**Background**

A builder of special machinery supplies loading cells in which two parallel work lines are served from above. Operators now lift parts and grippers by hand. The cell needs a floor-standing Cartesian gantry robot made of two independent units, one over each line. Each unit moves a tool along its line and up and down; no cross travel is needed. Six machines a year are expected.

**Goals**

- Payload: 30 kg on each unit, gripper included.
- Working travel: at least 1.9 m along the line and 1.1 m vertically, with the lowest tool position no higher than 0.9 m above the floor.
- Speed 750 mm/s and acceleration at least 1.5 m/s² on every axis, fully loaded.
- The tool's path sags no more than 1 mm between supports.
- A loaded tool stays up when power fails, and while its drive is removed for service.
- An overrun at full speed does no damage.
- Build cost below €45,000, without control cabinet and grippers.

**Constraints**

- The lines are 2,230 mm apart. Either unit can be taken away without disturbing the other.
- Floor area 3.5 × 4.9 m; clear height 4.6 m, including all movement.
- Loads 1.3 m wide and 1.2 m high enter along the line, through the machine's ends.
- Mass at most 1.5 t, without cabinet.
- Tool face to ISO 9409-1-100-6-M8, with compressed air and signals beside it.
- Supply 400 V three-phase, motors 3.5 kW in total; compressed air 6 bar.
- Emergency stop of category 1 and protective bonding to IEC 60204-1.
- Dry indoor workshop, concrete floor, inside an interlocked fence.

# The design

**What the loads come to**

I estimate 55 kg for a carriage with its drives and 42 kg for a vertical ram. With the payload, 127 kg travels along the line and 72 kg goes up and down. The turning parts of the drives act like extra mass, so I accelerate 170 kg along and 105 kg vertically.

- Along: 170 × 1.5 = 255 N.
- Up: 72 × 9.81 + 105 × 1.5 = 864 N.

The vertical axis therefore sizes the drive.

**Two free-standing units, each with a ram between two beams**

A shared row of legs between the lines would save steel, but then neither unit could leave alone. Each unit gets its own two portals. Its feet span 2,208 mm, which leaves 22 mm between neighbours at the 2,230 mm pitch. Inside, the foot plates are 1,488 mm apart. Gussets brace the portal from above, so nothing crosses the floor where loads enter.

A single beam with the ram at its side would carry all 1,246 N about 156 mm off its axis. In the tube chosen below, the twist alone would move the lowered tool about 0.4 mm sideways. Two beams at 400 mm centres put the ram in the middle.

The clear height allows a plain one-piece ram. At its upper stop a 2 m ram reaches 4.15 m. A telescopic ram would be lower, but needs a second set of guides.

**One tube for legs, headers and beams**

The sag limit sets the beam. Each one spans 2,850 mm and carries half the moving weight, 623 N. Box tube of 152.4 × 101.6 × 4 mm, standing on edge, has a second moment of about 6.2 × 10⁶ mm⁴:

623 × 2,850³ / (48 × 210,000 × 6.2 × 10⁶) = 0.23 mm

The bridge's own weight adds 0.21 mm, and the headers about 0.1 mm. A 100 × 50 × 4 tube would sag 1.0 mm under the carriage alone. An 8 mm wall would add about 14.3 kg/m over 36.6 m, or 520 kg, and take the machine past 1.5 t.

The same S235 tube, sawn square, serves everywhere. Gussets, feet, ribs and saddles are laser cut and welded on. At six machines a year this needs no special tooling beyond a welding jig.

**A flat rail seat on a tube that is not flat**

A welded 3.1 m tube is bowed, and a profile rail follows its seat. Milling thick strips flat needs a long-bed machine for 24 beams a year. The cost aim decides against that.

Instead the tube is stress relieved and pressed straight. A thin strip is clamped to a straightedge and stitch welded over packers of 0.3 to 3 mm, picked to fill each gap. Steel-filled epoxy fills the rest, and a light grind leaves the strip 5.9 mm thick. The M6 rail threads pass through strip and tube wall together. The price is skilled hand work.

**Rack and pinion on both axes**

A ball screw of 25 mm with 20 mm lead would have to turn at 2,250 rpm. Over about 2.3 m it starts to whip near 600 rpm. Rack length does not limit speed, so all four axes use a helical module 2 rack.

The pinion has 28 teeth and a 29.7 mm pitch radius, and moves 186.7 mm per turn. At 750 mm/s it runs at 241 rpm, and the motor at 2,410 of its 3,000 rpm through 10:1.

| | Along | Vertical |
|---|---|---|
| Motor | 2.4 N m, 750 W | 3.2 N m, 1 kW |
| Rated force at 85% efficiency | 680 N | 910 N |
| Needed | 255 N | 864 N |
| Peak | 2,000 N | 2,400 N |

The gearbox's 72 N m limits the vertical peak: 72 / 0.0297 = 2,420 N.

I choose size 50 worm gearboxes over planetary ones with a bevel stage. They turn the corner in one catalogue unit, take a keyed shaft in a hollow output, and cost less. A 6005 bearing in each aluminium mount stands between gearbox and pinion and takes the tooth load, about 3.7 kN at peak. A draw screw sets the mesh before the mount is tightened.

**Carriage and ram**

The carriage plate is 424 × 514 × 30 mm, milled from 6061-T6. Four size 25 guide blocks sit in grooves beneath it. Two uprights pass through a window and hold four more blocks, 434 mm apart in height, backed by ribs above and below the plate. One upright is dowelled as the master. The other is tightened only when the ram is in, so the two rails do not fight each other.

The ram is a 90 × 90 slotted 6063 profile. Rails, rack, flags and chain guides fasten to hammer nuts in its slots, so only its ends and two pin holes need machining.

Mounts, uprights and stops are milled. Castings would need patterns for a dozen or two of each a year.

**Holding and stopping**

This worm does not lock itself, so each motor has a 4.5 N m spring-applied brake. It holds 4.5 × 10 / 0.0297 = 1,510 N against the loaded ram's 706 N. A 1,200 N hand clamp on a ram rail holds the load while a drive is off.

If a limit switch fails, stops at the ends of travel take over, at speeds up to 750 mm/s. The hydraulic absorbers among them have 25 mm of stroke:

- Along: 48 J of motion and 17 J from the motor at rated force, on one absorber of 100 J.
- Down: 30 J of motion, 18 J of weight and 23 J from the motor, on two of 50 J.
- Up: 30 J of motion and, over 12 mm of stroke, (2,400 − 706) × 0.012 = 20 J from the motor at peak force, on two elastomer dampers of 29 J.

The vertical drive is set to push down with no more than its rated 910 N, as the weight already does the accelerating. Its peak of 2,400 N would load the downward stop with 108 J against 100 J.

**Lines to a moving tool**

An energy chain behind the rear beam carries seven lines to the carriage. Its 75 mm bend radius is 7.5 times the thickest cable. A small chain takes air and tool signals down the ram, guided by folded sheet. Each unit ends at a connector plate on which no two sockets take the same plug. Six switches plug into a small board on the carriage, so one cable leaves it. Welded pads with bare faces connect the frame to earth.

**Building and servicing it**

1. Weld the portals and beams, finish the rail seats, and paint with the seats, bolted faces and earth pads masked.
2. Bolt the beams to the saddles, level them with jack screws, dowel the rear beam, and anchor the feet. Until then each portal must be propped along the line: it weighs about 158 kg on feet 310 mm deep, and 158 × 9.81 × 155 / 2,200 = 109 N at the top would tip it.
3. Fit rails, rack and blocks.
4. Build the carriage on a bench, set it on the blocks and mesh the drive along the line.
5. Draw the ram up from below on eye bolts, with the hoist's rope through the window of the carriage plate. Tighten the floating upright, close the rail clamp, and fit the ram's stop before the hoist lets go.
6. Mesh the vertical drive, then fit tool plate, chains and cables. Test the brakes before opening the clamp.

To change a drive, close the clamp, switch off, unplug the motor, take out the mount's screws and the draw screw, slide the pinion out of mesh and lift the drive off.

**Check against the brief**

- Payload 30 kg: met by drives, brakes and stops, by calculation.
- Travel: met, 2,180 mm along and 1,260 mm vertically between limit switches; lowest tool position 0.81 m.
- Speed and acceleration: met on paper. The vertical axis has only 46 N of rated force left for friction, and draws on its peak force beyond that.
- Sag: met, about 0.5 mm at mid-span. Straightness of the finished seats is to be tested.
- Power failure and drive removal: met, with holding factors of 2.1 and 1.7.
- Overrun: met by energy up to the motors' rated force. Downward, the setting of the vertical drive holds it to that force: 30 + 18 + 23 = 71 J against 100 J; to be tested. Along, the peak force gives 48 + 2,000 × 0.025 = 98 J against 100 J. Two joules to spare prove nothing on my estimate of 170 kg: the carriage's weight and the drives' inertia must be worked out before release, and this drive's peak force set lower if they come out higher. Upward, the peak force gives 50 J against 58 J.
- Line pitch and separate units: met; no part joins them.
- Floor area and height: met in operation, 3.16 × 4.44 m and 4.15 m. To stay under the roof, a ram is fitted from below, as noted below.
- Entry: met, 1,488 mm between foot plates; the gussets start 1.46 m up.
- Mass: met, about 1,200 kg by adding up the pieces.
- Tool face, air and signals: met, with six M8 on a 100 mm circle and a 63 mm pilot; beside them are a G1/8 air port, its fitting good for 10 bar against 6, and an 8-pin socket.
- Supply: met, 2 × (750 + 1,000) W = 3.5 kW.
- Category 1 stop and bonding: provided for; to be tested with the cabinet. Each unit has a stop button with two contacts. The cabinet's relay, not in the model, must cut torque 0.15 s after the drives start to brake.
- Concrete floor: the feet have holes for M16 anchors, whose hold in the buyer's concrete is still to be worked out.
- Cost: not costed, so the €45,000 isn't shown; parts and hours must be priced before release. One tube section, laser-cut plate, worm gearboxes and packed rail seats serve it.

Weak spots I accept:

- The portals are unbraced along the line. Taken as plain cantilevers, the legs let the top sway about 2.5 mm at 2,000 N, so settling time needs a test.
- The rail seats have no datum shoulder; rails are set by straightedge.
- The uprights end 2.7 m above the floor, so lowering a 2 m ram in would take 4.7 m plus the hoist, more than the 4.6 m on site. The ram therefore comes up from below, where the uprights leave 2.17 m above the floor. Its stop can't pass the carriage plate and is fitted afterwards. This is to be tried.
- On its brake alone, a descending ram needs 84 of the 90 mm before its stop. That assumes a brake that closes in 30 ms, so the distance stays open until it is measured, before release.
- The vertical pinion's key sees about 158 N/mm² at peak torque; its C45 yields at about 300 N/mm².
- Racks and rails are uncovered and rely on the fence and a dry shop.

design.py (build123d, millimetres) builds the pieces and their assembly, and ends with product, the parts list, where each made piece names the folder of its shop programs. Its other words: bodies: what moves as one, the first standing still; joins: how the copies of a body hold; joints: a tree, each at 0 in the pose drawn; stops: copies that meet at the end of a range; couples: gears, screws, belts and cables; cables: drawn only; order: each copy with the way it comes from, and how far; show: about six seconds of the product at work; stands: false if it is held, hung or bolted down; mounted: what a wall, door or bench holds; carries: the load of its use; yearly: how many are made in a year; spec: the ratings, loads, sizes and flows of such a product; drives: what moves each axis; tools: tool points with their payload. Part 1 of 4:

FILE: design.py
"""Twin-bridge Cartesian gantry robot: two like units, each with two welded portals, a twin-tube bridge, a carriage (X) and a ram (Z)."""
from functools import cache
from math import acos, atan, cos, degrees, pi, radians, sin, tan

from build123d import *


# ---------------------------------------------------------------- stock and threads
SHEET, CAP_T, BRACKET_T, RIB_T = 1.52, 3.04, 4.76, 6.35
TUBE_W, TUBE_H, TUBE_R = 101.6, 152.4, 9
TUBE_WALL = 4
VENT = 6
PITCH = {3: 0.5, 4: 0.7, 5: 0.8, 6: 1, 8: 1.25, 10: 1.5, 12: 1.75}
CORE = {4: 3.3, 5: 4.2, 6: 5, 8: 6.8, 10: 8.5, 12: 10.2}
CLEAR = {3: 3.4, 4: 4.5, 5: 5.5, 6: 6.6, 8: 9, 10: 11, 12: 13.5}
LOOSE = {4: 4.8}  # ISO 273 coarse, for holes that the laser cuts
SINK = {6: 11, 8: 14, 12: 20}
HEAD = {3: (5.5, 2.5), 4: (7, 3), 5: (8.5, 4), 6: (10, 5), 8: (13, 6), 10: (16, 8), 12: (18, 10)}  # ISO 4762: head, key
RUN_OUT = 4  # pitches of core hole under a blind thread
COUNTERSINK = 2.24  # ISO 10642: the head, in thread diameters
LEAD_IN = 0.5

# ---------------------------------------------------------------- portals
UNIT_PITCH = 2230
HEADER_TOP, HEADER_L = 2200, 2000
FOOT_X, FOOT_Y, FOOT_T, FOOT_CORNER = 310, 360, 12.7, 50
ANCHOR_X, ANCHOR_Y, ANCHOR_D = 210, 260, 18  # for M16 floor anchors
FOOT_RIB = [(0, 0), (95, 0), (95, 380), (6, 700), (0, 700)]
LEG_Y = (HEADER_L - TUBE_H) / 2
LEG_L = HEADER_TOP - TUBE_H - FOOT_T
GUSSET = [(0, 0), (500, 0), (500, 6), (6, 585), (0, 585)]
GUSSET_HOLES = [(120, 98, 90), (305, 95, 50), (152, 280, 50)]
SADDLE_X, SADDLE_Y, SADDLE_T, SADDLE_R = 250, 570, 15.88, 12
SADDLE_SHIFT = 25
SADDLE_RIB = [(0, 0), (95, 0), (95, 20), (16, TUBE_H), (0, TUBE_H)]
SADDLE_RIB_PITCH = 230
HEADER_SHEET_X, HEADER_SHEET_Y, HEADER_SHEET_AT = 310, 420, -810

# ---------------------------------------------------------------- bridge
BEAM_L, BEAM_Y = 3100, 200
BEAM_VENT = (0, 0, -TUBE_H / 2)  # the capped tube breathes here while it is welded and stress relieved
SADDLES = (SADDLE_X / 2, BEAM_L - SADDLE_X / 2)
BEAM_FOOT_Y, BEAM_FOOT_T = 170, 12.7
BEAM_BOLT_Y = 68
BEAM_BOLTS = [(x, s * BEAM_BOLT_Y) for s in (-1, 1) for x in (-100, 0, 100)]
BEAM_JACKS = [(x, s * BEAM_BOLT_Y) for s in (-1, 1) for x in (-70, 70)]
BEAM_DOWEL, BEAM_DOWEL_AT = (8, 24), (-45, BEAM_BOLT_Y)
DOWEL_OVER, DOWEL_SLIP = 0.01, 0.02  # an m6 dowel is driven into an H7 hole; the part that is set on it is reamed over size
SADDLE_TOP = HEADER_TOP + SADDLE_T
BEAM_Z = SADDLE_TOP + BEAM_FOOT_T + TUBE_H / 2
STRIP_L, STRIP_W, STRIP_T = 3090, 88.9, 5.9
# The mill is too short to cut a tube's bow out of a thick strip. So a straightedge holds the strip flat while it is stitched on over packers;
# these are picked from sheet of 0.3 to 3 to fill each gap, and an epoxy bed fills the rest
BED_W, BED_T, PACKER, STITCHES, STITCH_PITCH = 64, SHEET, (50, 12), 9, 375
STRIP_TOP = BEAM_Z + TUBE_H / 2 + BED_T + STRIP_T
RAIL_Y, RACK_Y = 218, 170  # rail middles; the rack's pitch line

# Profile rail and narrow block, size 25 (ISO 12090)
RAIL_W, RAIL_H, RAIL_WAIST, RAIL_PITCH, RAIL_HOLE, RAIL_SINK = 23, 22, 16.6, 60, 7, 9
GUIDE_H, BLOCK_GAP, BLOCK_W, BLOCK_L, BLOCK_BODY, BLOCK_HOLES, BLOCK_THREAD = 40, 5.5, 48, 84, 58, 35, 8
WIPER_T = 5
RETURN_D, RETURN_TUBES = 6, [(y, z) for y in (-18.5, 18.5) for z in (11.5, 20)]
X_RAIL_L, X_RAIL_END, Z_RAIL_END = 3080, 40, 15
RAIL_START = (BEAM_L - X_RAIL_L) / 2

# Helical rack and pinion, module 2, 19.53 degrees (DIN 867 profile)
MODULE, TEETH, RACK_PITCH, PRESSURE, BACKLASH = 2, 28, 20 / 3, 20, 0.15
HELIX = degrees(acos(pi * MODULE / RACK_PITCH))
PINION_R = TEETH * RACK_PITCH / (2 * pi)
RACK_W, RACK_L, RACK_HOLE_PITCH, RACK_HOLE_Y, RACK_SINK, RACK_PIN = 24, 2000, 125, 14, 7, 31.7
RACK_DOWEL, RACK_PILOT = (6, 30), 5.7  # the X rack's pilot holes are reamed for dowels
X_RACK = (RACK_L, X_RAIL_L - RACK_L)  # two matched lengths, drawn as one

# ---------------------------------------------------------------- carriage; its origin is on the ram's axis, on top of the plate
PLATE_X, PLATE_Y, PLATE_T, GROOVE, GROOVE_W = 424, 514, 30, 5, 49
DECK = STRIP_TOP + GUIDE_H - GROOVE + PLATE_T
X_BLOCKS = [(x, s * RAIL_Y) for x in (166, -166) for s in (-1, 1)]
RAM, RAM_L, SLOT = 90, 2000, 22.5
UPRIGHT_W, UPRIGHT_T, UPRIGHT_CORNER = 90, 20, 7
UPRIGHT_LIP = 3  # the Z blocks are set against one flank of a groove
WEB_W, WEB_H, WEB_T, WEB_CORNER = 80, 250, 20, 4
UPRIGHT_L = 2 * WEB_H + PLATE_T
UPRIGHT_X = RAM / 2 + GUIDE_H
WEB_X = UPRIGHT_X + UPRIGHT_T
WEB_SHIFT = 27.5  # the lower ribs stand beside the upper ones, so that both can be screwed through the plate
WEB_SCREWS, WEB_SINK = [WEB_H - 20 - 55 * k for k in range(4)], 25
WEB_FOOT_SCREWS = (20, 60)
# Dowels locate the master upright, its two ribs and the Z mount; the other upright is set by the ram
GUIDE_DOWEL, DOWEL_PILOT, DOWEL_SEAT, DOWEL_SLOT_DEPTH = (6, 20), 5.8, 12, 9
WEB_FOOT_DOWELS, WEB_DOWEL, UPRIGHT_SLOT = (40, 72), 200, 10
SLIP_D = GUIDE_DOWEL[0] + DOWEL_SLIP
# A hand clamp on a Z rail holds the ram while its motor, gearbox or mount is off: 1,200 N against 706 N with the payload
RAIL_CLAMP_L, RAIL_CLAMP_HOLES, RAIL_CLAMP_AT, SPINDLE_D, SPINDLE_H, LEVER_R = 30, 20, -95, 8, 14, 63
Z_BLOCKS = (-UPRIGHT_L / 2 + 48, UPRIGHT_L / 2 - 48)
BLOCK_SINK, PLATE_SINK, UPRIGHT_SINK = 7, 9, 7
WINDOW = [(-WEB_X - 1, -76), (WEB_X + 1, -76), (WEB_X + 1, 66), (36, 66), (36, 52), (-50, 52), (-50, 76), (-WEB_X - 1, 76)]
WINDOW_R = 6.8

# ---------------------------------------------------------------- drives; z runs from the gearbox's side face toward the pinion, x toward the rack
RATIO = 10
# Worm gearbox, size 50, with an IEC 80 B14 input flange
WORM_CENTRES, GEARBOX_HALF, GEARBOX_LOW, GEARBOX_HIGH, GEARBOX_END, INPUT_FACE = 50, 43.5, 60, 84, 60, 80
GEARBOX_PILOT, GEARBOX_CIRCLE, HUB_HALF = 70, 85, 46
FLANGE_D, FLANGE_T, FLANGE_PILOT, FLANGE_CIRCLE = 120, 8, 80, 100
WORM_STARTS, WORM_MODULE, WORM_D = 3, 2.5, 25
WORM_LEAD = degrees(atan(WORM_STARTS * WORM_MODULE / WORM_D))
# Servo motor with an 80 mm flange
SERVO, SERVO_PILOT, SERVO_CIRCLE, SERVO_SHAFT, SERVO_EAR, SERVO_SHIELD, ENCODER_L = 80, 70, 90, 19, 8, 20, 28
STACK = {"X": 45, "Z": 60}
BRAKE_ROOM, BRAKES = 36, {"X": "X brake", "Z": "Brake"}
SOCKET_X, SOCKET_Y, PLUG_L = 58, 14, 36
MOTOR_SOCKETS = {"power": 17, "encoder": 12}  # M17 and M12, so that neither takes the other's plug
PILOT_PLAY = 0.04
ADAPTER_T, ADAPTER_SPIGOT, ADAPTER_RECESS, ADAPTER_BORE = 10, 3, 4, 40
MOUNT_T, TOWER, TOWER_R, MOUNT_R, MOUNT_HOLE, MOUNT_SINK = 57, 80, 3, 8.5, 10, 20
PILOT_DEPTH, RELIEF_D, RELIEF_DEPTH, LIP_D = 3, 48, 41, 42
BEARING_D, BEARING_W, BEARING_Z = 47, 12, 42  # 6005
BEARING_FLOAT = 1  # the gearbox locates the shaft, so the outer ring slides in an H7 seat
Z_AXIS_H, Z_BASE_L, Z_BASE_H, Z_FACE = 67, 150, 35, -141
Z_BASE_SCREWS, Z_DRAW = [(-60, 14), (-60, 43), (60, 25)], 39  # the third screw and the draw screw stand clear of the input flange
Z_BASE_DOWELS, Z_BASE_SLOT = [(-35, 28), (35, 28)], 18  # in slots, so that the mount slides only toward the rack
X_BASE, X_BASE_H, X_DRIVE_X = (124, 160), 22, 27
X_BASE_SCREWS = [(-48, -69), (-24, -69), (-48, 69), (48, 69)]  # clear of the gearbox and its flange
PINION_HOLE, PINION_HOLE_SHIFT = 72, 3  # lets the pinion out of mesh
SHAFT_D, SHAFT_PLAY, SEAT_GRIP, COLLAR_D = 25, 0.03, 0.012, 31  # the bearing's seat is ground to m5
KEY_W, KEY_H, KEY_FLOOR, KEYWAY_TOP = 8, 7, 8.5, 15.8  # DIN 6885 A
WHEEL_KEY_L, PINION_KEY_L, PINION_KEY_AT = 50, 20, 13
PINION_W, PINION_HUB, PINION_HUB_D, PINION_RECESS, PINION_RECESS_D = 25, 9, 44, 6.5, 34
PINION_L = PINION_HUB + PINION_W
SPACER_L = {"X": 33, "Z": 6}  # the Z pinion runs 2 clear of the ram
PINION_Z = {axis: BEARING_Z + BEARING_W + length for axis, length in SPACER_L.items()}
SHAFT_START, COLLAR_Z = -GEARBOX_HALF - HUB_HALF + 1, HUB_HALF - GEARBOX_HALF
SHAFT_END = {axis: z + PINION_L - PINION_RECESS - 0.5 for axis, z in PINION_Z.items()}
SHAFT_THREADS = {10: 22, 6: 16}
END_WASHER_D, END_WASHER_T, PINION_WASHER_D, PINION_WASHER_T = 36, 5, 32, 6
ADJUSTER, ADJUSTER_SCREWS, ADJUSTER_GAP, DRAW_H = (16, 50, 22), 32, 3, 11
X_DRIVE = Location(Plane((X_DRIVE_X, RACK_Y - PINION_R, MOUNT_T), (0, 1, 0), (0, 0, -1)))
Z_DRIVE = Location(Plane((-SLOT - RACK_HOLE_Y - PINION_R, Z_FACE, Z_AXIS_H), (1, 0, 0), (0, 1, 0)))
WORM_AT = Location(Plane((WORM_CENTRES, -INPUT_FACE, 0), (1, 0, 0), (0, -1, 0)))
ADJUSTERS = {"X": Pos(X_DRIVE_X, X_DRIVE.position.Y + X_BASE[0] / 2 + ADJUSTER_GAP + ADJUSTER[0] / 2) * Rot(0, 0, 90),
             "Z": Pos(Z_DRIVE.position.X + Z_BASE_L / 2 + ADJUSTER_GAP + ADJUSTER[0] / 2, Z_FACE + Z_DRAW)}
MOUNT_SCREWS = {"X": [(X_DRIVE_X + y, X_DRIVE.position.Y + x) for x, y in X_BASE_SCREWS],
                "Z": [(Z_DRIVE.position.X + x, Z_FACE + z) for x, z in Z_BASE_SCREWS]}

# ---------------------------------------------------------------- ram and stops
RAM_R, SLOT_LIP = 3, 4.5
SLOT_HALF = [(5, 0), (5, SLOT_LIP), (10, SLOT_LIP), (10, 9), (5.5, 14)]  # 45 series profile, slot 10: half width, depth
RAM_THREAD = 28  # for the tool plate below, and for two M12 eye bolts on top
TOOL_X, TOOL_Y, TOOL_T, TOOL_R, TOOL_SINK = 220, 140, 30, 12, 19  # the M12 heads lie deeper than a tool's spigot
TOOL_CIRCLE, TOOL_SCREWS, TOOL_PILOT, TOOL_PILOT_DEPTH, TOOL_DOWEL = 100, 6, 63, 6, 8  # ISO 9409-1-100-6-M8
AIR_PORT, TOOL_SOCKET = (60, 54), (88, 44)  # G1/8 and M16 x 1.5, clear of a gripper flange of 125
G18_D, G18_PITCH = 9.73, 0.907
# Hydraulic absorbers take an overrun at 750 mm/s with the payload and the motor's rated force. X: 48 J of motion and 17 J of drive on one of 100 J;
# Z downward: 30 J of motion, 18 J of weight and 23 J of drive on two of 50 J
ABSORBER = {"X": dict(thread=25, body=95, rod=8, cap=22, cap_h=12, flats=32, nut=8),
            "Z": dict(thread=20, body=85, rod=6, cap=16, cap_h=10, flats=24, nut=6)}
STROKE, FINE_PITCH = 25, 1.5
ABSORBER_L = {axis: a["body"] + STROKE + a["cap_h"] for axis, a in ABSORBER.items()}
Z_BUFFER = (28, 26, 6, 12)  # diameter, height, stud, stud length; Z upward: 30 J on two of 29 J
BUFFER_NOSE, BUFFER_WALL = 19, 4
# An X absorber meets the flat face of an upright; through its stroke the lower rib runs in a notch of the saddle
END_STOP, END_STOP_AT, END_STOP_SCREWS, END_STOP_AXIS = (40, 70, 54), (88, -8), 46, 36
SADDLE_NOTCH, SADDLE_NOTCH_R = (80, 40), 8
# The ram stop is pinned through two walls of the profile: the pins bear 11 kN and the four M8 hold 8 kN more, against a blow of 4 kN
RAM_STOP, RAM_STOP_ROWS, RAM_STOP_SINK = (70, 90, 31), (3, 33), 12
STOP_PIN, STOP_PIN_WALL, STOP_PIN_DEPTH = (8, 50), 1.5, 20
Z_ABSORBERS, Z_ABSORBER_IN, Z_ABSORBER_THREAD = [(-20, 16), (20, 16)], 22, 25
TOOL_BUFFERS = [(s * (UPRIGHT_X + UPRIGHT_T / 2), -s * SLOT) for s in (-1, 1)]
X_LOW, X_TRAVEL = 415, 2300  # at the end of the absorber's stroke the lower rib is 4 short of the header
X_HIGH = X_LOW + X_TRAVEL
Z_TRAVEL = 1400
Z_HIGH = DECK - PLATE_T - WEB_H - Z_BUFFER[1]
Z_LOW = Z_HIGH - Z_TRAVEL
POSE = {1: (496, 1020), 2: (510, 1045)}  # each carriage's x, and the height of its ram's lower end

# ---------------------------------------------------------------- switches, chains and wiring
SWITCH_L, SWITCH_GAP, SWITCH_HOLE = 50, {"X": 2.5, "Z": 2}, 12.5
SWITCH_DROPS = {"X": {"high": 70, "home": 105, "low": 140}, "Z": {"low": 55, "high": 180, "home": 215}}  # under the carriage plate
SWITCH_FOOT, SWITCH_EDGE, SWITCH_WIDTH, SWITCH_STAND, SWITCH_SCREWS = 46, 18, 40, 27, [(33, -10), (33, 10)]
SWITCH_BRACKETS = {"X": "Switch bracket", "Z": "Z switch bracket"}
X_SWITCH_X, X_HOME = -150, 95
# A limit switch trips so far before its stop. From 750 mm/s with the payload, the motor stops X in 32 and Z in 26 after a delay of 10 ms;
# the brake alone, closing in 30 ms, stops X in 54, and Z in 84 downward and 30 upward
X_LEAD, Z_LEAD_DOWN, Z_LEAD_UP = 60, 90, 50
SWITCHES = {"X": Pos(X_SWITCH_X, BEAM_Y - TUBE_W / 2, -PLATE_T) * Rot(0, 0, -90) * Rot(180, 0, 0),
            "Z": Pos(-SLOT, RAM / 2, -PLATE_T) * Rot(0, 0, 90) * Rot(180, 0, 0)}
FLAG_L, FLAG_W, FLAG_SCREWS = 120, 22, 80  # a flag covers its switch to the end of the absorber's stroke
FLAG_T = {"X": 9.53, "Z": BRACKET_T}  # the thick X flags keep their switches three sensing ranges off the steel beam
X_FLAGS = [(x + X_SWITCH_X, DECK - PLATE_T - SWITCH_DROPS["X"][switch])
           for switch, x in (("low", X_LOW + X_LEAD - FLAG_L / 2), ("home", X_LOW + X_HOME - FLAG_L / 2), ("high", X_HIGH - X_LEAD + FLAG_L / 2))]
# Z homes upward: the flag at the ram's foot reaches the home switch just before the upper limit
Z_FLAGS = (DECK - PLATE_T - SWITCH_DROPS["Z"]["high"] - Z_HIGH + Z_LEAD_UP - FLAG_L / 2, DECK - PLATE_T - SWITCH_DROPS["Z"]["low"] - Z_LOW - Z_LEAD_DOWN + FLAG_L / 2)
CHAIN = {"X": dict(pitch=46, high=35, inner=65, outer=81, bar=4, radius=75, run=49, tail=2, back=4, screw=6, gap=0.5),
         "Z": dict(pitch=30, high=23, inner=16, outer=26, bar=3, radius=38, run=52, tail=1, back=6, screw=4, gap=3)}
CHAIN_Y, CHAIN_BEND, CHAIN_SCREWS = 352, -130, 40
TRAY_L, TRAY_W, TRAY_H, TRAY_Z, TRAYS = 1230, 124, 45, 2211, (835, 2066)
TRAY_HANGERS, TRAY_SCREW_Y = (-400, 400), 48
BEAM_BACK = BEAM_Y + TUBE_W / 2
TRAY_BRACKET, TRAY_BRACKET_SCREWS, SHEET_CORNER = (165, 115, 72), [(z, y) for z in (45, 100) for y in (-22, 22)], 5
CHAIN_Z = TRAY_Z + SHEET + CHAIN["X"]["high"] / 2
CHAIN_START = POSE[1][0] + CHAIN_BEND
CHAIN_ANCHOR = CHAIN_START + (CHAIN["X"]["run"] - 0.5) * CHAIN["X"]["pitch"]
DRIVER_X = CHAIN_BEND + (CHAIN["X"]["back"] - 0.5) * CHAIN["X"]["pitch"]
DRIVER_Z = CHAIN_Z + 2 * CHAIN["X"]["radius"] + CHAIN["X"]["high"] / 2 - DECK
DRIVER, DRIVER_SCREWS, DRIVER_SCREW_Z = (135, 54, 60), 36, -13
Z_CHAIN_Y, Z_CHAIN_BEND, Z_CHAIN_SCREWS, Z_CHAIN_EAR = 42, 225, 14, 5  # the bend sinks by half of the ram's way down
Z_LANES = {"air": 3.6, "tool": -3.6}
Z_CHAIN_END = Z_CHAIN_BEND - (CHAIN["Z"]["back"] - 0.5) * CHAIN["Z"]["pitch"]
LOOP_BRACKET, LOOP_BRACKET_SCREWS = (38, 80, 36), [(27, -9), (27, 9)]
# The Z chain stands in guides: on the ram a duct with a lip, and above it an open angle where the bend rolls; on the carriage a trough
GUIDE_HALF, GUIDE_EDGE, GUIDE_DEPTH, DUCT_LIP = 16.5, 9, 27, 16
DUCT_L, DUCT_Z, DUCT_SCREWS = 970, 575, (-455, -25, 405)
GUIDE_L, GUIDE_Z, GUIDE_SCREWS = 750, 1436, (-335, 0, 335)
TROUGH_L, TROUGH_Z, TROUGH_H, TROUGH_SCREWS = 520, 288, 20, [(36, -7), (36, 7)]
Z_RUN_X = (RAM + CHAIN["Z"]["high"]) / 2 + SHEET
Z_RUN_TOP = DECK + Z_CHAIN_BEND - POSE[1][1]
Z_RUN_END = Z_RUN_TOP - (CHAIN["Z"]["run"] - 0.5) * CHAIN["Z"]["pitch"]
LOOP_BRACKET_X = Z_RUN_X + 2 * CHAIN["Z"]["radius"] + CHAIN["Z"]["high"] / 2 + SHEET
BOX, BOX_AT, BOX_WALL, BOX_SCREWS, LID_T, LID_SCREWS = (80, 110, 47), (155, 85), 3, 40, 3, (68, 98)
BOARD, BOARD_T, BOARD_Z, BOARD_SCREWS, BOARD_HOLE, BOARD_R = (58, 82), 1.6, 12, (50, 74), 3.2, 2
SWITCH_PLUGS, TRUNK_PLUG, PLUG_TOP = [(-8, 12 * k - 30) for k in range(6)], (12, 0), BOARD_Z + BOARD_T + 4  # JST XH
GLAND_Z, GLAND_L, SWITCH_GLANDS = 32, 22, {"X": 15, "Z": -15}
CLAMP, CLAMP_X, CLAMP_YS, CLAMP_SCREWS = (72, 14, 15), 170, (150, -100), 58
CLAMP_SQUEEZE = 0.3
CLAMP_LANES = {"air": -21, "tool": -13, "Z encoder": -3, "Z power": 8, "switches": 19}
PANEL, PANEL_X, PANEL_SCREWS = (50, 190, 130), 2810, [(28, y) for y in (-30, 0, 30)]
EARTHS, LUG_T, TOOTHED_T = {"X power": (28, -52), "Z power": (108, -52)}, 1, {4: 0.5, 6: 0.7}
# Protective bonding (IEC 60204-1): welded pads with a bare face and two M6, on the rear beam and on a leg of each portal
EARTH_PAD, EARTH_PAD_HOLES, BEAM_PAD_X, LEG_PAD_Z = (60, 36, 9.53), 24, 2705, 900
PANEL_BOND, TRAY_BOND, BOND_D = (28, 52), 555, 4.5
# Each line: diameter, lane in the X chain, and its socket's place on the connector plate (out from the beam, height)
LINES = {"X power": (10, -26.5, 55, -25), "X encoder": (7, -16.5, 55, 25), "air": (6, -8.5, 92, -25), "tool": (6, -1, 92, 25),
         "Z encoder": (7, 7, 129, 25), "Z power": (10, 17, 129, -25), "switches": (7, 27, 166, -25), "stop": (6, None, 166, 25)}
# No two sockets take the same plug. Each: its piece, size, contacts in the outer and the inner ring, keyways
SOCKETS = {"X power": ("Power socket", 23, 6, 0, 1), "Z power": ("Z power socket", 23, 8, 0, 1),
           "X encoder": ("X encoder socket", 17, 9, 3, 1), "Z encoder": ("Z encoder socket", 17, 11, 6, 1),
           "tool": ("Signal socket", 12, 8, 0, 1), "switches": ("Switch socket", 12, 9, 3, 1), "stop": ("Stop socket", 12, 5, 0, 2)}
STATION, STATION_Z, STATION_SCREWS, STATION_PAD = 68, 1300, (40, 54), (72, 80)

BASE = (Align.CENTER, Align.CENTER, Align.MIN)
TOP = (Align.CENTER, Align.CENTER, Align.MAX)
CUT = Mode.SUBTRACT


# ================================================================ common features
def grid(dx, dy, x=0, y=0):
    """The corners of a rectangle; its two ends if a side is 0."""
    return sorted({(x + i * dx / 2, y + j * dy / 2) for i in (-1, 1) for j in (-1, 1)})


def bolt_circle(d, start=45, count=4):
    return [(d / 2 * cos(radians(start + 360 * k / count)), d / 2 * sin(radians(start + 360 * k / count))) for k in range(count)]


def hole_row(length, end, pitch):
    return [end + pitch * k for k in range(int((length - end - 10) // pitch) + 1)]


def rack_holes(lengths):
    return [k * RACK_L + x for k, length in enumerate(lengths) for x in hole_row(length, RACK_HOLE_PITCH / 2, RACK_HOLE_PITCH)]


def rack_pins(lengths):
    return [k * RACK_L + x for k, length in enumerate(lengths) for x in (RACK_PIN, length - RACK_PIN)]


def frame_at(origin, z, x=None):
    """A place whose z axis points along z."""
    return Location(Plane(origin, x or ((0, 1, 0) if z[0] else (1, 0, 0)), z))


def drilled(d, depth):
    Cylinder(d / 2, depth, align=TOP, mode=CUT)


def tapped(d, depth):
    """A blind thread with its core hole."""
    drilled(d, depth)
    drilled(CORE[d], depth + RUN_OUT * PITCH[d])


def bored(d, depth):
    """A fine bore with its lead-in."""
    drilled(d, depth)
    Cone(d / 2, d / 2 + LEAD_IN, LEAD_IN, align=TOP, mode=CUT)


def dowel_seat():
    """A blind H7 hole with the end of its pilot hole."""
    drilled(GUIDE_DOWEL[0], DOWEL_SEAT)
    drilled(DOWEL_PILOT, DOWEL_SEAT + 1)


def counterbored(d, sink, depth):
    drilled(CLEAR[d], depth)
    drilled(SINK[d], sink)


def turned(profile):
    """A solid of revolution about z, from (radius, z) corners."""
    with BuildPart() as solid:
        with BuildSketch(Plane.XZ):
            Polygon(*profile, align=None)
        revolve(axis=Axis.Z)
    return solid.part


@cache
def make_ring(bore, d, length, edge=0):
    with BuildPart() as ring:
        Cylinder(d / 2, length, align=BASE)
        Hole(bore / 2)
        if edge:
            chamfer(ring.edges().filter_by(GeomType.CIRCLE), edge)
    return ring.part


def tube(length):
    """Box tube along z about its middle, its narrow side along x."""
    with BuildPart() as bar:
        with BuildSketch():
            RectangleRounded(TUBE_W, TUBE_H, TUBE_R)
            RectangleRounded(TUBE_W - 2 * TUBE_WALL, TUBE_H - 2 * TUBE_WALL, TUBE_R - TUBE_WALL, mode=CUT)
        extrude(amount=length / 2, both=True)
    return bar.part


def angle(size, t, foot_holes, leg_holes):
    """A bent angle with its heel at the origin: the foot along x, the leg along z. Holes: (from the heel, across, diameter)."""
    foot, leg, width = size
    with BuildPart() as bracket:
        with BuildSketch(Plane.XZ) as side:
            Polygon((0, 0), (foot, 0), (foot, t), (t, t), (t, leg), (0, leg), align=None)
            fillet(side.vertices().sort_by_distance((t, t))[0], bend_radius(t))
            fillet(side.vertices().sort_by_distance((0, 0))[0], bend_radius(t) + t)
        extrude(amount=width / 2, both=True)
        fillet(bracket.edges().filter_by(Axis.Z).group_by(Axis.X)[-1] + bracket.edges().filter_by(Axis.X).group_by(Axis.Z)[-1], t)
        for x, y, d in foot_holes:
            with Locations((x, y, t)):
                drilled(d, t)
        for z, y, d in leg_holes:
            with Locations(frame_at((t, y, z), (1, 0, 0))):
                drilled(d, t)
    return bracket.part


def channel(length, corners, holes):
    """Sheet along x about its middle, folded through these outside corners (y, z). Holes, in the flat on z = 0: (x, y, diameter)."""
    with BuildPart() as sheet:
        with BuildSketch(Plane.YZ):
            with BuildLine():
                FilletPolyline(*corners, radius=bend_radius(SHEET) + SHEET)
                offset(amount=SHEET, side=Side.LEFT)
            make_face()
        extrude(amount=length / 2, both=True)
        fillet(sheet.edges().sort_by(SortBy.LENGTH)[:4], SHEET_CORNER)
        for x, y, d in holes:
            with Locations((x, y, SHEET)):
                drilled(d, SHEET)
    return sheet.part


def bend_radius(t):
    return round(1.25 * t)


def helical_gear(module, teeth, helix, width, backlash):
    """Involute teeth from z = 0 up, one tooth centred on +x at z = 0; a positive helix is right-handed."""
    r = teeth * module / cos(radians(helix)) / 2
    slope = atan(tan(radians(PRESSURE)) / cos(radians(helix)))
    base, root, tip = r * cos(slope), r - 1.25 * module, r + module
    radii = [root] + [max(base, root) + (tip - max(base, root)) * (k / 4) ** 1.5 for k in range(1, 5)]

    def half(radius):
        roll = acos(min(base / radius, 1))
        return pi / (2 * teeth) - backlash / (2 * r) + tan(slope) - slope - tan(roll) + roll

    def at(radius, turn):
        return radius * cos(turn), radius * sin(turn)

    with BuildSketch() as section:
        with BuildLine():
            for k in range(teeth):
                middle, step = 2 * pi * k / teeth, 2 * pi / teeth
                for side in (-1, 1):
                    Spline([at(radius, middle + side * half(radius)) for radius in radii])
                ThreePointArc(at(tip, middle - half(tip)), at(tip, middle), at(tip, middle + half(tip)))
                ThreePointArc(at(root, middle + half(root)), at(root, middle + step / 2), at(root, middle + step - half(root)))
        make_face()
    return Solid.extrude_linear_with_rotation(section.face(), (0, 0, 0), (0, 0, width), twist(helix, r, width))


def twist(helix, radius, length):
    return degrees(length * tan(radians(helix)) / radius)


# ================================================================ portals
@cache
def make_leg():
    with BuildPart() as leg:
        add(tube(LEG_L))
    return leg.part


SADDLE_THREADS = [(x, y + s * BEAM_Y) for s in (-1, 1) for x, y in BEAM_BOLTS] + grid(0, END_STOP_SCREWS, *END_STOP_AT)
SADDLE_DOWELS = [(s * BEAM_DOWEL_AT[0], s * (BEAM_DOWEL_AT[1] + BEAM_Y)) for s in (-1, 1)]  # one for each way round that a saddle lies


def under_saddle(spots):
    """Those of the saddle's holes that go on through the header's top wall, as places on the header."""
    return [(x - SADDLE_SHIFT, TUBE_H / 2, -y) for x, y in spots if abs(x - SADDLE_SHIFT) < TUBE_W / 2]


@cache
def make_header():
    with BuildPart() as header:
        add(tube(HEADER_L - 2 * CAP_T))
        with Locations([frame_at((0, -TUBE_H / 2, s * LEG_Y), (0, -1, 0)) for s in (-1, 1)]):
            drilled(VENT, TUBE_WALL)  # vents into the legs
        with Locations([frame_at(spot, (0, 1, 0)) for spot in under_saddle(SADDLE_THREADS)]):
            drilled(10, TUBE_WALL)
    return header.part


@cache
def make_tube_cap():
    with BuildPart() as cap:
        with BuildSketch():
            RectangleRounded(TUBE_W - 2, TUBE_H - 2, TUBE_R - 1)  # a step all round for the corner weld
        extrude(amount=CAP_T)
    return cap.part


@cache
def make_gusset():
    with BuildPart() as gusset:
        with BuildSketch():
            Polygon(*GUSSET, align=None)
            for x, y, d in GUSSET_HOLES:
                with Locations((x, y)):
                    Circle(d / 2, mode=CUT)
        extrude(amount=BRACKET_T)
    return gusset.part


@cache
def make_foot_plate():
    with BuildPart() as foot:
        with BuildSketch() as plan:
            Rectangle(FOOT_X, FOOT_Y)
            chamfer(plan.vertices(), FOOT_CORNER)
            with Locations((0, 0), *grid(ANCHOR_X, ANCHOR_Y)):  # the middle hole drains the leg
                Circle(ANCHOR_D / 2, mode=CUT)
        extrude(amount=FOOT_T)
    return foot.part


@cache
def make_foot_rib():
    with BuildPart() as rib:
        with BuildSketch():
            Polygon(*FOOT_RIB, align=None)
        extrude(amount=BRACKET_T)  # from the gussets' plate
    return rib.part


@cache
def make_saddle_rib():
    with BuildPart() as rib:
        with BuildSketch():
            Polygon(*SADDLE_RIB, align=None)
        extrude(amount=RIB_T)
    return rib.part


@cache
def make_saddle():
    with BuildPart() as saddle:
        with BuildSketch():
            RectangleRounded(SADDLE_X, SADDLE_Y, SADDLE_R)
            with Locations((SADDLE_X / 2, SLOT + WEB_SHIFT)):
                RectangleRounded(2 * SADDLE_NOTCH[0], SADDLE_NOTCH[1], SADDLE_NOTCH_R, mode=CUT)
        extrude(amount=SADDLE_T)
        with Locations(SADDLE_THREADS):
            Hole(10 / 2)
        with Locations([(x, y, SADDLE_T) for x, y in SADDLE_DOWELS]):
            drilled(BEAM_DOWEL[0], DOWEL_SEAT)
    return saddle.part


@cache
def make_header_sheet():
    with BuildPart() as sheet:
        with BuildSketch():
            RectangleRounded(HEADER_SHEET_X, HEADER_SHEET_Y, 3)
        extrude(amount=CAP_T)
    return sheet.part


@cache
def make_station_pad():
    with BuildPart() as pad:
        with BuildSketch():
            RectangleRounded(*STATION_PAD, 5)
        extrude(amount=RIB_T)
        with Locations(grid(*STATION_SCREWS)):
            Hole(4 / 2)
    return pad.part


@cache
def make_earth_pad():
    with BuildPart() as pad:
        with BuildSketch():
            RectangleRounded(*EARTH_PAD[:2], 5)
        extrude(amount=EARTH_PAD[2])
        with Locations(grid(EARTH_PAD_HOLES, 0)):
            Hole(6 / 2)
    return pad.part


# ================================================================ bridge
RAIL_HOLES = [x - X_RAIL_L / 2 for x in hole_row(X_RAIL_L, X_RAIL_END, RAIL_PITCH)]
RACK_HOLES = [x - X_RAIL_L / 2 for x in rack_holes(X_RACK)]
# Threads through strip and tube, from the beam's middle
SEAT_THREADS = {"Front": [(x, BEAM_Y - RAIL_Y) for x in RAIL_HOLES],
                "Rear": [(x, RAIL_Y - BEAM_Y) for x in RAIL_HOLES] + [(x, RACK_Y + RACK_HOLE_Y - BEAM_Y) for x in RACK_HOLES]}
RACK_DOWELS = [(x - X_RAIL_L / 2, RACK_Y + RACK_HOLE_Y - BEAM_Y) for x in rack_pins(X_RACK)]
SEAT_HOLES = {"Front": [(6, SEAT_THREADS["Front"])], "Rear": [(6, SEAT_THREADS["Rear"]), (RACK_DOWEL[0], RACK_DOWELS)]}
HANGER_XS = [tray + x for tray in TRAYS for x in TRAY_HANGERS]
# Threads in the rear beam's sides: side, thread, places (x, z)
SIDE_THREADS = [(1, 4, [(x + y - BEAM_L / 2, TRAY_Z - BRACKET_T + z - BEAM_Z) for x in HANGER_XS for z, y in TRAY_BRACKET_SCREWS] + [(PANEL_X - x - BEAM_L / 2, z) for x, z in PANEL_SCREWS]),
                (-1, 4, [spot for x, z in X_FLAGS for spot in grid(FLAG_SCREWS, 0, x - BEAM_L / 2, z - BEAM_Z)])]


def beam(which):
    with BuildPart() as bar:
        with Locations(Plane.YZ):
            add(tube(BEAM_L - 2 * CAP_T))
        with Locations(frame_at(BEAM_VENT, (0, 0, -1))):
            drilled(VENT, TUBE_WALL)
        with Locations([(x, y, TUBE_H / 2) for x, y in SEAT_THREADS[which]]):
            drilled(6, TUBE_WALL)
    return bar.part


@cache
def make_front_beam():
    return beam("Front")


@cache
def make_rear_beam():
    with BuildPart() as rear:
        add(beam("Rear"))
        with Locations([(x, y, TUBE_H / 2) for x, y in RACK_DOWELS]):
            drilled(DOWEL_PILOT, TUBE_WALL)  # too narrow for a dowel to drop through
        for side, d, spots in SIDE_THREADS:
            with Locations([frame_at((x, side * TUBE_W / 2, z), (0, side, 0)) for x, z in spots]):
                drilled(d, TUBE_WALL)
    return rear.part


def seat_strip(which, width, thickness):
    with BuildPart() as strip:
        Box(STRIP_L, width, thickness, align=BASE)
        for d, spots in SEAT_HOLES[which]:
            with Locations([(x, y, thickness) for x, y in spots]):
                drilled(d, thickness)
    return strip.part


@cache
def make_front_seat():
    return seat_strip("Front", STRIP_W, STRIP_T)


@cache
def make_rear_seat():
    return seat_strip("Rear", STRIP_W, STRIP_T)


@cache
def make_seat_packer():  # at its mean thickness
    with BuildPart() as packer:
        with BuildSketch():
            RectangleRounded(*PACKER, 1)
        extrude(amount=BED_T)
    return packer.part


@cache
def make_seat_bed(which):
    return seat_strip(which, BED_W, BED_T)


@cache
def make_beam_foot():
    with BuildPart() as foot:
        with BuildSketch():
            RectangleRounded(SADDLE_X, BEAM_FOOT_Y, SADDLE_R)
        extrude(amount=BEAM_FOOT_T)
        with Locations(BEAM_BOLTS):
            Hole(CLEAR[10] / 2)
        with Locations(BEAM_JACKS):
            Hole(10 / 2)
        with Locations(BEAM_DOWEL_AT):
            Hole((BEAM_DOWEL[0] + DOWEL_SLIP) / 2)
    return foot.part


@cache
def make_end_stop():
    with BuildPart() as stop:
        Box(*END_STOP, align=BASE)
        with Locations(grid(0, END_STOP_SCREWS)):
            Hole(CLEAR[10] / 2)
        with Locations(frame_at((0, 0, END_STOP_AXIS), (1, 0, 0))):
            Hole(ABSORBER["X"]["thread"] / 2)
    return stop.part


# ================================================================ rails, blocks and racks (bought)
def rail_section(play=0):
    w, waist, h = RAIL_W / 2 + play, RAIL_WAIST / 2 + play, RAIL_H
    side = [(w, 0), (w, 0.45 * h + play), (waist, 0.58 * h + play), (waist, 0.68 * h - play), (w, 0.8 * h - play), (w, h - 1 + play), (w - 1, h + play)]
    with BuildSketch(Plane.YZ) as section:
        Polygon(*side, *[(-y, z) for y, z in reversed(side)], align=None)
    return section.sketch


@cache
def make_rail(length, end):
    with BuildPart() as rail:
        extrude(rail_section(), amount=length)
        chamfer(rail.faces().filter_by(Axis.X).edges().filter_by_position(Axis.Z, 1, RAIL_H), LEAD_IN)
        with Locations([(x, 0, RAIL_H) for x in hole_row(length, end, RAIL_PITCH)]):
            CounterBoreHole(RAIL_HOLE / 2, SINK[6] / 2, RAIL_SINK, RAIL_H)
    return rail.part


@cache
def make_guide_block():
    with BuildPart() as block:
        with Locations((0, 0, GUIDE_H)):
            Box(BLOCK_BODY, BLOCK_W, GUIDE_H - BLOCK_GAP, align=TOP)
        chamfer(block.edges().filter_by(Axis.X).group_by(Axis.Z)[-1], 0.8)
        extrude(rail_section(0.03), amount=BLOCK_L, both=True, mode=CUT)
        with BuildSketch(Plane.YZ):
            with Locations(RETURN_TUBES):
                Circle(RETURN_D / 2)
        extrude(amount=BLOCK_L, both=True, mode=CUT)
        with Locations([(x, y, GUIDE_H) for x, y in grid(BLOCK_HOLES, BLOCK_HOLES)]):
            drilled(6, BLOCK_THREAD)
    return block.part


def block_end(step):
    with BuildSketch(Plane.YZ) as end:
        with Locations((0, BLOCK_GAP)):
            Rectangle(BLOCK_W - step, GUIDE_H - BLOCK_GAP - 0.5 - step, align=(Align.CENTER, Align.MIN))
        chamfer(end.vertices().group_by(Axis.Y)[-1], 2)
    return end.sketch


@cache
def make_block_wiper():
    """The block's two end seals, each with a grease plug and two screw heads, and the bottom seals between them."""
    with BuildPart() as wiper:
        extrude(Pos(BLOCK_L / 2, 0) * block_end(1.5), amount=-WIPER_T)
        with BuildSketch(Plane.YZ.offset(BLOCK_L / 2)):
            with Locations((0, GUIDE_H - 10)):
                RegularPolygon(4, 6)
            with Locations(grid(BLOCK_HOLES, 0, 0, GUIDE_H - 14)):
                Circle(2.7)
        extrude(amount=2)
        mirror(about=Plane.YZ)
        with Locations((0, 0, BLOCK_GAP)):
            Box(BLOCK_L, BLOCK_W - 8, 1, align=TOP)
        extrude(rail_section(0.15), amount=BLOCK_L, both=True, mode=CUT)
    return wiper.part


@cache
def make_ball_return():
    """The block's two end caps and the four return tubes between them."""
    with BuildPart() as caps:
        extrude(block_end(1), amount=BLOCK_L / 2 - WIPER_T, both=True)
        Box(BLOCK_BODY, BLOCK_W, GUIDE_H, align=BASE, mode=CUT)
        with BuildSketch(Plane.YZ):
            with Locations(RETURN_TUBES):
                Circle(RETURN_D / 2)
        extrude(amount=BLOCK_BODY / 2, both=True)
        extrude(rail_section(0.15), amount=BLOCK_L, both=True, mode=CUT)
    return caps.part


@cache
def make_rack(lengths, pin):
    """Along x, seated on z = 0; the pitch line is y = 0, and the right-handed teeth face -y."""
    length, flank, lean = sum(lengths), tan(radians(PRESSURE)), RACK_W * tan(radians(HELIX))
    root, tip = RACK_PITCH / 4 - 1.25 * MODULE * flank, RACK_PITCH / 4 + MODULE * flank
    gaps = [k * RACK_PITCH - lean / 2 for k in range(-2, round(length / RACK_PITCH) + 3)]
    teeth = [p for x in gaps for p in ((x - tip, -MODULE), (x - root, 1.25 * MODULE), (x + root, 1.25 * MODULE), (x + tip, -MODULE))]
    with BuildPart() as rack:
        with BuildSketch():
            Polygon(*teeth, (teeth[-1][0], RACK_W - MODULE), (teeth[0][0], RACK_W - MODULE), align=None)
        extrude(amount=RACK_W / cos(radians(HELIX)), dir=Vector(lean, 0, RACK_W).normalized())
        Box(length, 4 * RACK_W, 4 * RACK_W, align=(Align.MIN, Align.CENTER, Align.CENTER), mode=Mode.INTERSECT)
        with Locations([(x, RACK_HOLE_Y, RACK_W) for x in rack_holes(lengths)]):
            CounterBoreHole(RAIL_HOLE / 2, SINK[6] / 2, RACK_SINK, RACK_W)
        with Locations([(x, RACK_HOLE_Y, RACK_W) for x in rack_pins(lengths)]):
            drilled(pin, RACK_W)
    return rack.part


# ================================================================ carriage
def xy(place):
    return place.position.X, place.position.Y


BLOCK_SCREWS = [spot for x, y in X_BLOCKS for spot in grid(BLOCK_HOLES, BLOCK_HOLES, x, y)]
UPPER_WEB_SCREWS = [(s * (WEB_X + x), -s * SLOT) for s in (-1, 1) for x in WEB_FOOT_SCREWS]
LOWER_WEB_SCREWS = [(s * (WEB_X + x), -s * (SLOT + WEB_SHIFT)) for s in (-1, 1) for x in WEB_FOOT_SCREWS]
WEB_DOWELS = {depth: [(-WEB_X - x, y) for x in WEB_FOOT_DOWELS] for depth, y in ((DOWEL_SLOT_DEPTH, SLOT), (PLATE_T + 0.8, SLOT + WEB_SHIFT))}  # by the depth of the reamer
MOUNT_DOWELS = [(Z_DRIVE.position.X + x, Z_FACE + z) for x, z in Z_BASE_DOWELS]
PINION_HOLE_AT = (X_DRIVE_X, X_DRIVE.position.Y - PINION_HOLE_SHIFT)
# Blind threads in the plate: thread, depth, places
DECK_THREADS = [(8, 16, MOUNT_SCREWS["X"] + MOUNT_SCREWS["Z"]),
                (6, 15, [xy(at * Pos(spot)) for at in ADJUSTERS.values() for spot in grid(0, ADJUSTER_SCREWS)]),
                (5, 12, [spot for y in CLAMP_YS for spot in grid(CLAMP_SCREWS, 0, CLAMP_X, y)] + [(LOOP_BRACKET_X + x, Z_CHAIN_Y + y) for x, y in LOOP_BRACKET_SCREWS])]
UNDER_THREADS = (5, 12, [xy(at * Pos(SWITCH_STAND + x, y)) for at in SWITCHES.values() for x, y in SWITCH_SCREWS] + grid(0, BOX_SCREWS, *BOX_AT))
EDGE_THREADS = (6, 14, grid(DRIVER_SCREWS, 0, DRIVER_X, DRIVER_SCREW_Z))


def window():
    with BuildSketch() as opening:
        Polygon(*WINDOW, align=None)
        fillet(opening.vertices(), WINDOW_R)
    return opening.sketch


@cache
def make_carriage_plate():
    with BuildPart() as plate:
        Box(PLATE_X, PLATE_Y, PLATE_T, align=TOP)
        with Locations([(0, s * RAIL_Y, -PLATE_T) for s in (-1, 1)]):
            Box(PLATE_X, GROOVE_W, GROOVE, align=BASE, mode=CUT)
        extrude(window(), amount=-PLATE_T, mode=CUT)
        with Locations(PINION_HOLE_AT):
            drilled(PINION_HOLE, PLATE_T)
        with Locations(BLOCK_SCREWS):
            counterbored(6, BLOCK_SINK, PLATE_T)
        with Locations(LOWER_WEB_SCREWS):
            counterbored(8, PLATE_SINK, PLATE_T)
        with Locations(UPPER_WEB_SCREWS):
            drilled(CLEAR[8], PLATE_T)
        for depth, spots in WEB_DOWELS.items():
            with Locations(spots):
                drilled(DOWEL_PILOT, PLATE_T)
                drilled(SLIP_D, depth)
        with Locations(MOUNT_DOWELS):
            dowel_seat()
        for d, depth, spots in DECK_THREADS:
            with Locations(spots):
                tapped(d, depth)
        with Locations([frame_at((x, y, -PLATE_T), (0, 0, -1)) for x, y in UNDER_THREADS[2]]):
            tapped(*UNDER_THREADS[:2])
        with Locations([frame_at((x, PLATE_Y / 2, z), (0, 1, 0)) for x, z in EDGE_THREADS[2]]):
            tapped(*EDGE_THREADS[:2])
    return plate.part


UPRIGHT_SCREWS = [spot for x in Z_BLOCKS for spot in grid(BLOCK_HOLES, BLOCK_HOLES, x)]
UPRIGHT_THREADS = [(s * (PLATE_T / 2 + x), y) for s, y in ((1, 0), (-1, WEB_SHIFT)) for x in WEB_SCREWS]
UPRIGHT_DOWELS = [(PLATE_T / 2 + WEB_DOWEL, 0), (-PLATE_T / 2 - WEB_DOWEL, WEB_SHIFT)]  # a hole and a slot
UPRIGHT_GROOVE_Y = (BLOCK_W - GROOVE_W) / 2
RAIL_CLAMP_SCREWS = grid(RAIL_CLAMP_HOLES, RAIL_CLAMP_HOLES, RAIL_CLAMP_AT)


@cache
def make_upright():
    with BuildPart() as upright:
        with BuildSketch() as plan:
            Rectangle(UPRIGHT_L, UPRIGHT_W)
            chamfer(plan.vertices(), UPRIGHT_CORNER)
        extrude(amount=UPRIGHT_T)
        extrude(plan.sketch, amount=-UPRIGHT_LIP)
        with Locations((0, UPRIGHT_GROOVE_Y)):
            Box(UPRIGHT_L, GROOVE_W, UPRIGHT_LIP, align=TOP, mode=CUT)
        with Locations([(x, y, UPRIGHT_T) for x, y in UPRIGHT_SCREWS + RAIL_CLAMP_SCREWS]):
            counterbored(6, UPRIGHT_SINK, UPRIGHT_T)
        with Locations(UPRIGHT_THREADS):
            Hole(8 / 2)
        with Locations(UPRIGHT_DOWELS[0]):
            Hole(SLIP_D / 2)
        with BuildSketch(Plane.XY.offset(UPRIGHT_T)):
            with Locations(UPRIGHT_DOWELS[1]):
                SlotOverall(UPRIGHT_SLOT, SLIP_D)
        extrude(amount=-DOWEL_SLOT_DEPTH, mode=CUT)
    return upright.part


WEB_THREAD = 18
WEB_DOWEL_SEATS = [frame_at((0, y, 0), (-1, 0, 0)) for y in WEB_FOOT_DOWELS] + [frame_at((WEB_DOWEL, 0, 0), (0, -1, 0))]


@cache
def make_upright_rib():
    with BuildPart() as rib:
        Box(WEB_H, WEB_W, WEB_T, align=(Align.MIN, Align.MIN, Align.CENTER))
        chamfer(rib.edges().filter_by(Axis.Z).sort_by_distance((WEB_H, WEB_W, 0))[0], WEB_CORNER)
        with Locations([frame_at((x, WEB_W, 0), (0, 1, 0)) for x in WEB_SCREWS]):
            counterbored(8, WEB_SINK, WEB_W)
        with Locations([frame_at((0, y, 0), (-1, 0, 0)) for y in WEB_FOOT_SCREWS]):
            tapped(8, WEB_THREAD)
        with Locations(WEB_DOWEL_SEATS):
            dowel_seat()
    return rib.part


SPINDLE_AT = frame_at((0, BLOCK_W / 2, SPINDLE_H), (0, 1, 0))


@cache
def make_rail_clamp():  # drawn open; its lever draws two jaws inside it onto the rail's flanks
    with BuildPart() as clamp:
        with Locations((0, 0, GUIDE_H)):
            Box(RAIL_CLAMP_L, BLOCK_W, GUIDE_H - BLOCK_GAP, align=TOP)
        chamfer(clamp.edges().filter_by(Axis.X), 0.8)
        extrude(rail_section(0.2), amount=RAIL_CLAMP_L, both=True, mode=CUT)
        with Locations([(x, y, GUIDE_H) for x, y in grid(RAIL_CLAMP_HOLES, RAIL_CLAMP_HOLES)]):
            drilled(6, BLOCK_THREAD)
        with Locations(SPINDLE_AT):
            add(spindle(0.05), mode=CUT)
    return clamp.part


def spindle(play=0):
    """The rail clamp's spindle with its thrust collar; z = 0 is the clamp's side."""
    r = SPINDLE_D / 2 + play
    return turned([(0, -10 - play), (r + 2, -10 - play), (r + 2, play - 7), (r, play - 7), (r, 14), (0, 14)])


@cache
def make_rail_clamp_lever():
    with BuildPart() as lever:
        add(spindle())
        add(turned([(0, 14), (7, 14), (9, 22), (9, 35), (7, 37), (0, 37)]))
        with BuildSketch(Plane.XY.offset(27)):
            with Locations((-LEVER_R / 2, 0)):
                SlotOverall(LEVER_R, 12)
        extrude(amount=7)
    return lever.part


# ================================================================ drives
DRAW_THREAD = 14

def mount_bores():
    """The gearbox's pilot, the seat of the 6005 bearing behind a lip, and the gearbox's four screws"""
    with Locations(frame_at((0, 0, 0), (0, 0, -1))):
        bored(GEARBOX_PILOT, PILOT_DEPTH)
        drilled(RELIEF_D, RELIEF_DEPTH)
        drilled(LIP_D, MOUNT_T)
    with Locations(frame_at((0, 0, RELIEF_DEPTH), (0, 0, -1))):
        bored(BEARING_D, BEARING_Z + BEARING_W + BEARING_FLOAT - RELIEF_DEPTH)
    with Locations([(x, y, MOUNT_T) for x, y in bolt_circle(GEARBOX_CIRCLE)]):
        counterbored(8, MOUNT_SINK, MOUNT_T)


def z_mount_outline():
    step = Z_AXIS_H - Z_BASE_H
    side = [(TOWER / 2, -TOWER / 2), (TOWER / 2, step), (Z_BASE_L / 2, step), (Z_BASE_L / 2, Z_AXIS_H)]
    with BuildSketch() as outline:
        Polygon(*side, *[(-x, y) for x, y in reversed(side)], align=None)
        fillet(outline.vertices().sort_by_distance((0, step))[:2], MOUNT_R)
    return outline.sketch


@cache
def make_z_mount():
    with BuildPart() as mount:
        extrude(z_mount_outline(), amount=MOUNT_T)
        mount_bores()
        with Locations([frame_at((x, Z_AXIS_H, z), (0, 1, 0)) for x, z in Z_BASE_SCREWS]):
            drilled(MOUNT_HOLE, Z_BASE_H)
        with BuildSketch(Plane.XZ.offset(-Z_AXIS_H)):
            with Locations(Z_BASE_DOWELS):
                SlotOverall(Z_BASE_SLOT, SLIP_D)
        extrude(amount=DOWEL_SLOT_DEPTH, mode=CUT)
        with Locations(frame_at((Z_BASE_L / 2, Z_AXIS_H - DRAW_H, Z_DRAW), (1, 0, 0))):
            tapped(6, DRAW_THREAD)
    return mount.part


@cache
def make_x_mount():
    with BuildPart() as mount:
        with BuildSketch():
            RectangleRounded(TOWER, TOWER, TOWER_R)
        extrude(amount=MOUNT_T)
        with Locations((0, 0, MOUNT_T)):
            Box(*X_BASE, X_BASE_H, align=TOP)
        mount_bores()
        with Locations(X_BASE_SCREWS):
            Hole(MOUNT_HOLE / 2)
        with Locations(frame_at((X_BASE[0] / 2, 0, MOUNT_T - DRAW_H), (1, 0, 0))):
            tapped(6, DRAW_THREAD)
    return mount.part


@cache
def make_mesh_adjuster():
    with BuildPart() as block:
        Box(*ADJUSTER, align=BASE)
        with Locations(grid(0, ADJUSTER_SCREWS)):
            Hole(CLEAR[6] / 2)
        with Locations(frame_at((0, 0, DRAW_H), (1, 0, 0))):
            Hole(CLEAR[6] / 2)
    return block.part


def shaft_profile(axis):
    """(radius, z) from the gearbox's end to the pinion's."""
    r, seat, collar, end, seat_end = (SHAFT_D - SHAFT_PLAY) / 2, (SHAFT_D + SEAT_GRIP) / 2, COLLAR_D / 2, SHAFT_END[axis], BEARING_Z + BEARING_W - 0.5
    return [(r - LEAD_IN, SHAFT_START), (r, SHAFT_START + LEAD_IN), (r, COLLAR_Z), (collar, COLLAR_Z), (collar, BEARING_Z), (seat, BEARING_Z),
            (seat, seat_end), (r, seat_end + 0.5), (r, end - LEAD_IN), (r - LEAD_IN, end)]


def keyseats(axis):
    return [(-GEARBOX_HALF, WHEEL_KEY_L), (PINION_Z[axis] + PINION_KEY_AT, PINION_KEY_L)]


def pinion_shaft(axis):
    with BuildPart() as shaft:
        add(turned([(0, SHAFT_START), *shaft_profile(axis), (0, SHAFT_END[axis])]))
        with BuildSketch(Plane.YZ.offset(KEY_FLOOR)):
            for z, length in keyseats(axis):
                with Locations((0, z)):
                    SlotOverall(length, KEY_W, rotation=90)
        extrude(amount=KEY_H, mode=CUT)
        with Locations(frame_at((0, 0, SHAFT_START), (0, 0, -1))):
            tapped(10, SHAFT_THREADS[10])
        with Locations((0, 0, SHAFT_END[axis])):
            tapped(6, SHAFT_THREADS[6])
    return shaft.part


@cache
def make_x_shaft():
    return pinion_shaft("X")


@cache
def make_z_shaft():
    return pinion_shaft("Z")


SPACER_BORE = SHAFT_D + 0.2


def make_x_spacer():
    return make_ring(SPACER_BORE, COLLAR_D, SPACER_L["X"], LEAD_IN)


def make_z_spacer():
    return make_ring(SPACER_BORE, COLLAR_D, SPACER_L["Z"], LEAD_IN)


def make_shaft_washer():
    return make_ring(CLEAR[10], END_WASHER_D, END_WASHER_T, LEAD_IN)


@cache
def make_pinion_washer():
    with BuildPart() as washer:
        Cylinder(PINION_WASHER_D / 2, PINION_WASHER_T, align=BASE)
        chamfer(washer.edges().filter_by(GeomType.CIRCLE), LEAD_IN)
        with Locations((0, 0, PINION_WASHER_T)):
            CounterSinkHole(CLEAR[6] / 2, COUNTERSINK * 6 / 2, counter_sink_angle=90)
    return washer.part


@cache
def make_pinion():
    with BuildPart() as pinion:
        Cylinder(PINION_HUB_D / 2, PINION_HUB, align=BASE)
        with Locations((0, 0, PINION_HUB)):
            add(helical_gear(MODULE, TEETH, -HELIX, PINION_W, BACKLASH))
        with Locations(frame_at((0, 0, 0), (0, 0, -1))):
            bored(SHAFT_D, PINION_L)
        with Locations((0, 0, PINION_L)):
            drilled(PINION_RECESS_D, PINION_RECESS)  # sinks the end washer
        Box(KEYWAY_TOP, KEY_W, PINION_L, align=(Align.MIN, Align.CENTER, Align.MIN), mode=CUT)
    return pinion.part


@cache
def make_motor_adapter():  # from IEC 80 B14 to the 80 mm servo flange
    spigot = (FLANGE_PILOT - PILOT_PLAY) / 2
    with BuildPart() as adapter:
        add(turned([(ADAPTER_BORE / 2, -ADAPTER_SPIGOT), (spigot - LEAD_IN, -ADAPTER_SPIGOT), (spigot, LEAD_IN - ADAPTER_SPIGOT), (spigot, 0), (FLANGE_D / 2, 0),
                    (FLANGE_D / 2, ADAPTER_T), (SERVO_PILOT / 2 + LEAD_IN, ADAPTER_T), (SERVO_PILOT / 2, ADAPTER_T - LEAD_IN),
                    (SERVO_PILOT / 2, ADAPTER_T - ADAPTER_RECESS), (ADAPTER_BORE / 2, ADAPTER_T - ADAPTER_RECESS)]))
        with Locations(bolt_circle(FLANGE_CIRCLE, 0)):
            Hole(CLEAR[6] / 2)
        with Locations(bolt_circle(SERVO_CIRCLE)):
            Hole(6 / 2)
    return adapter.part


# ---------------------------------------------------------------- worm gearbox (bought); the wheel's middle is the origin, the worm lies along y
FLANGE_BASE, FLANGE_SCREWS, FLANGE_FLOOR, GEARBOX_LUG = (68, 76, 16), bolt_circle(64, 30, 6), -11, (14, 14, 3)
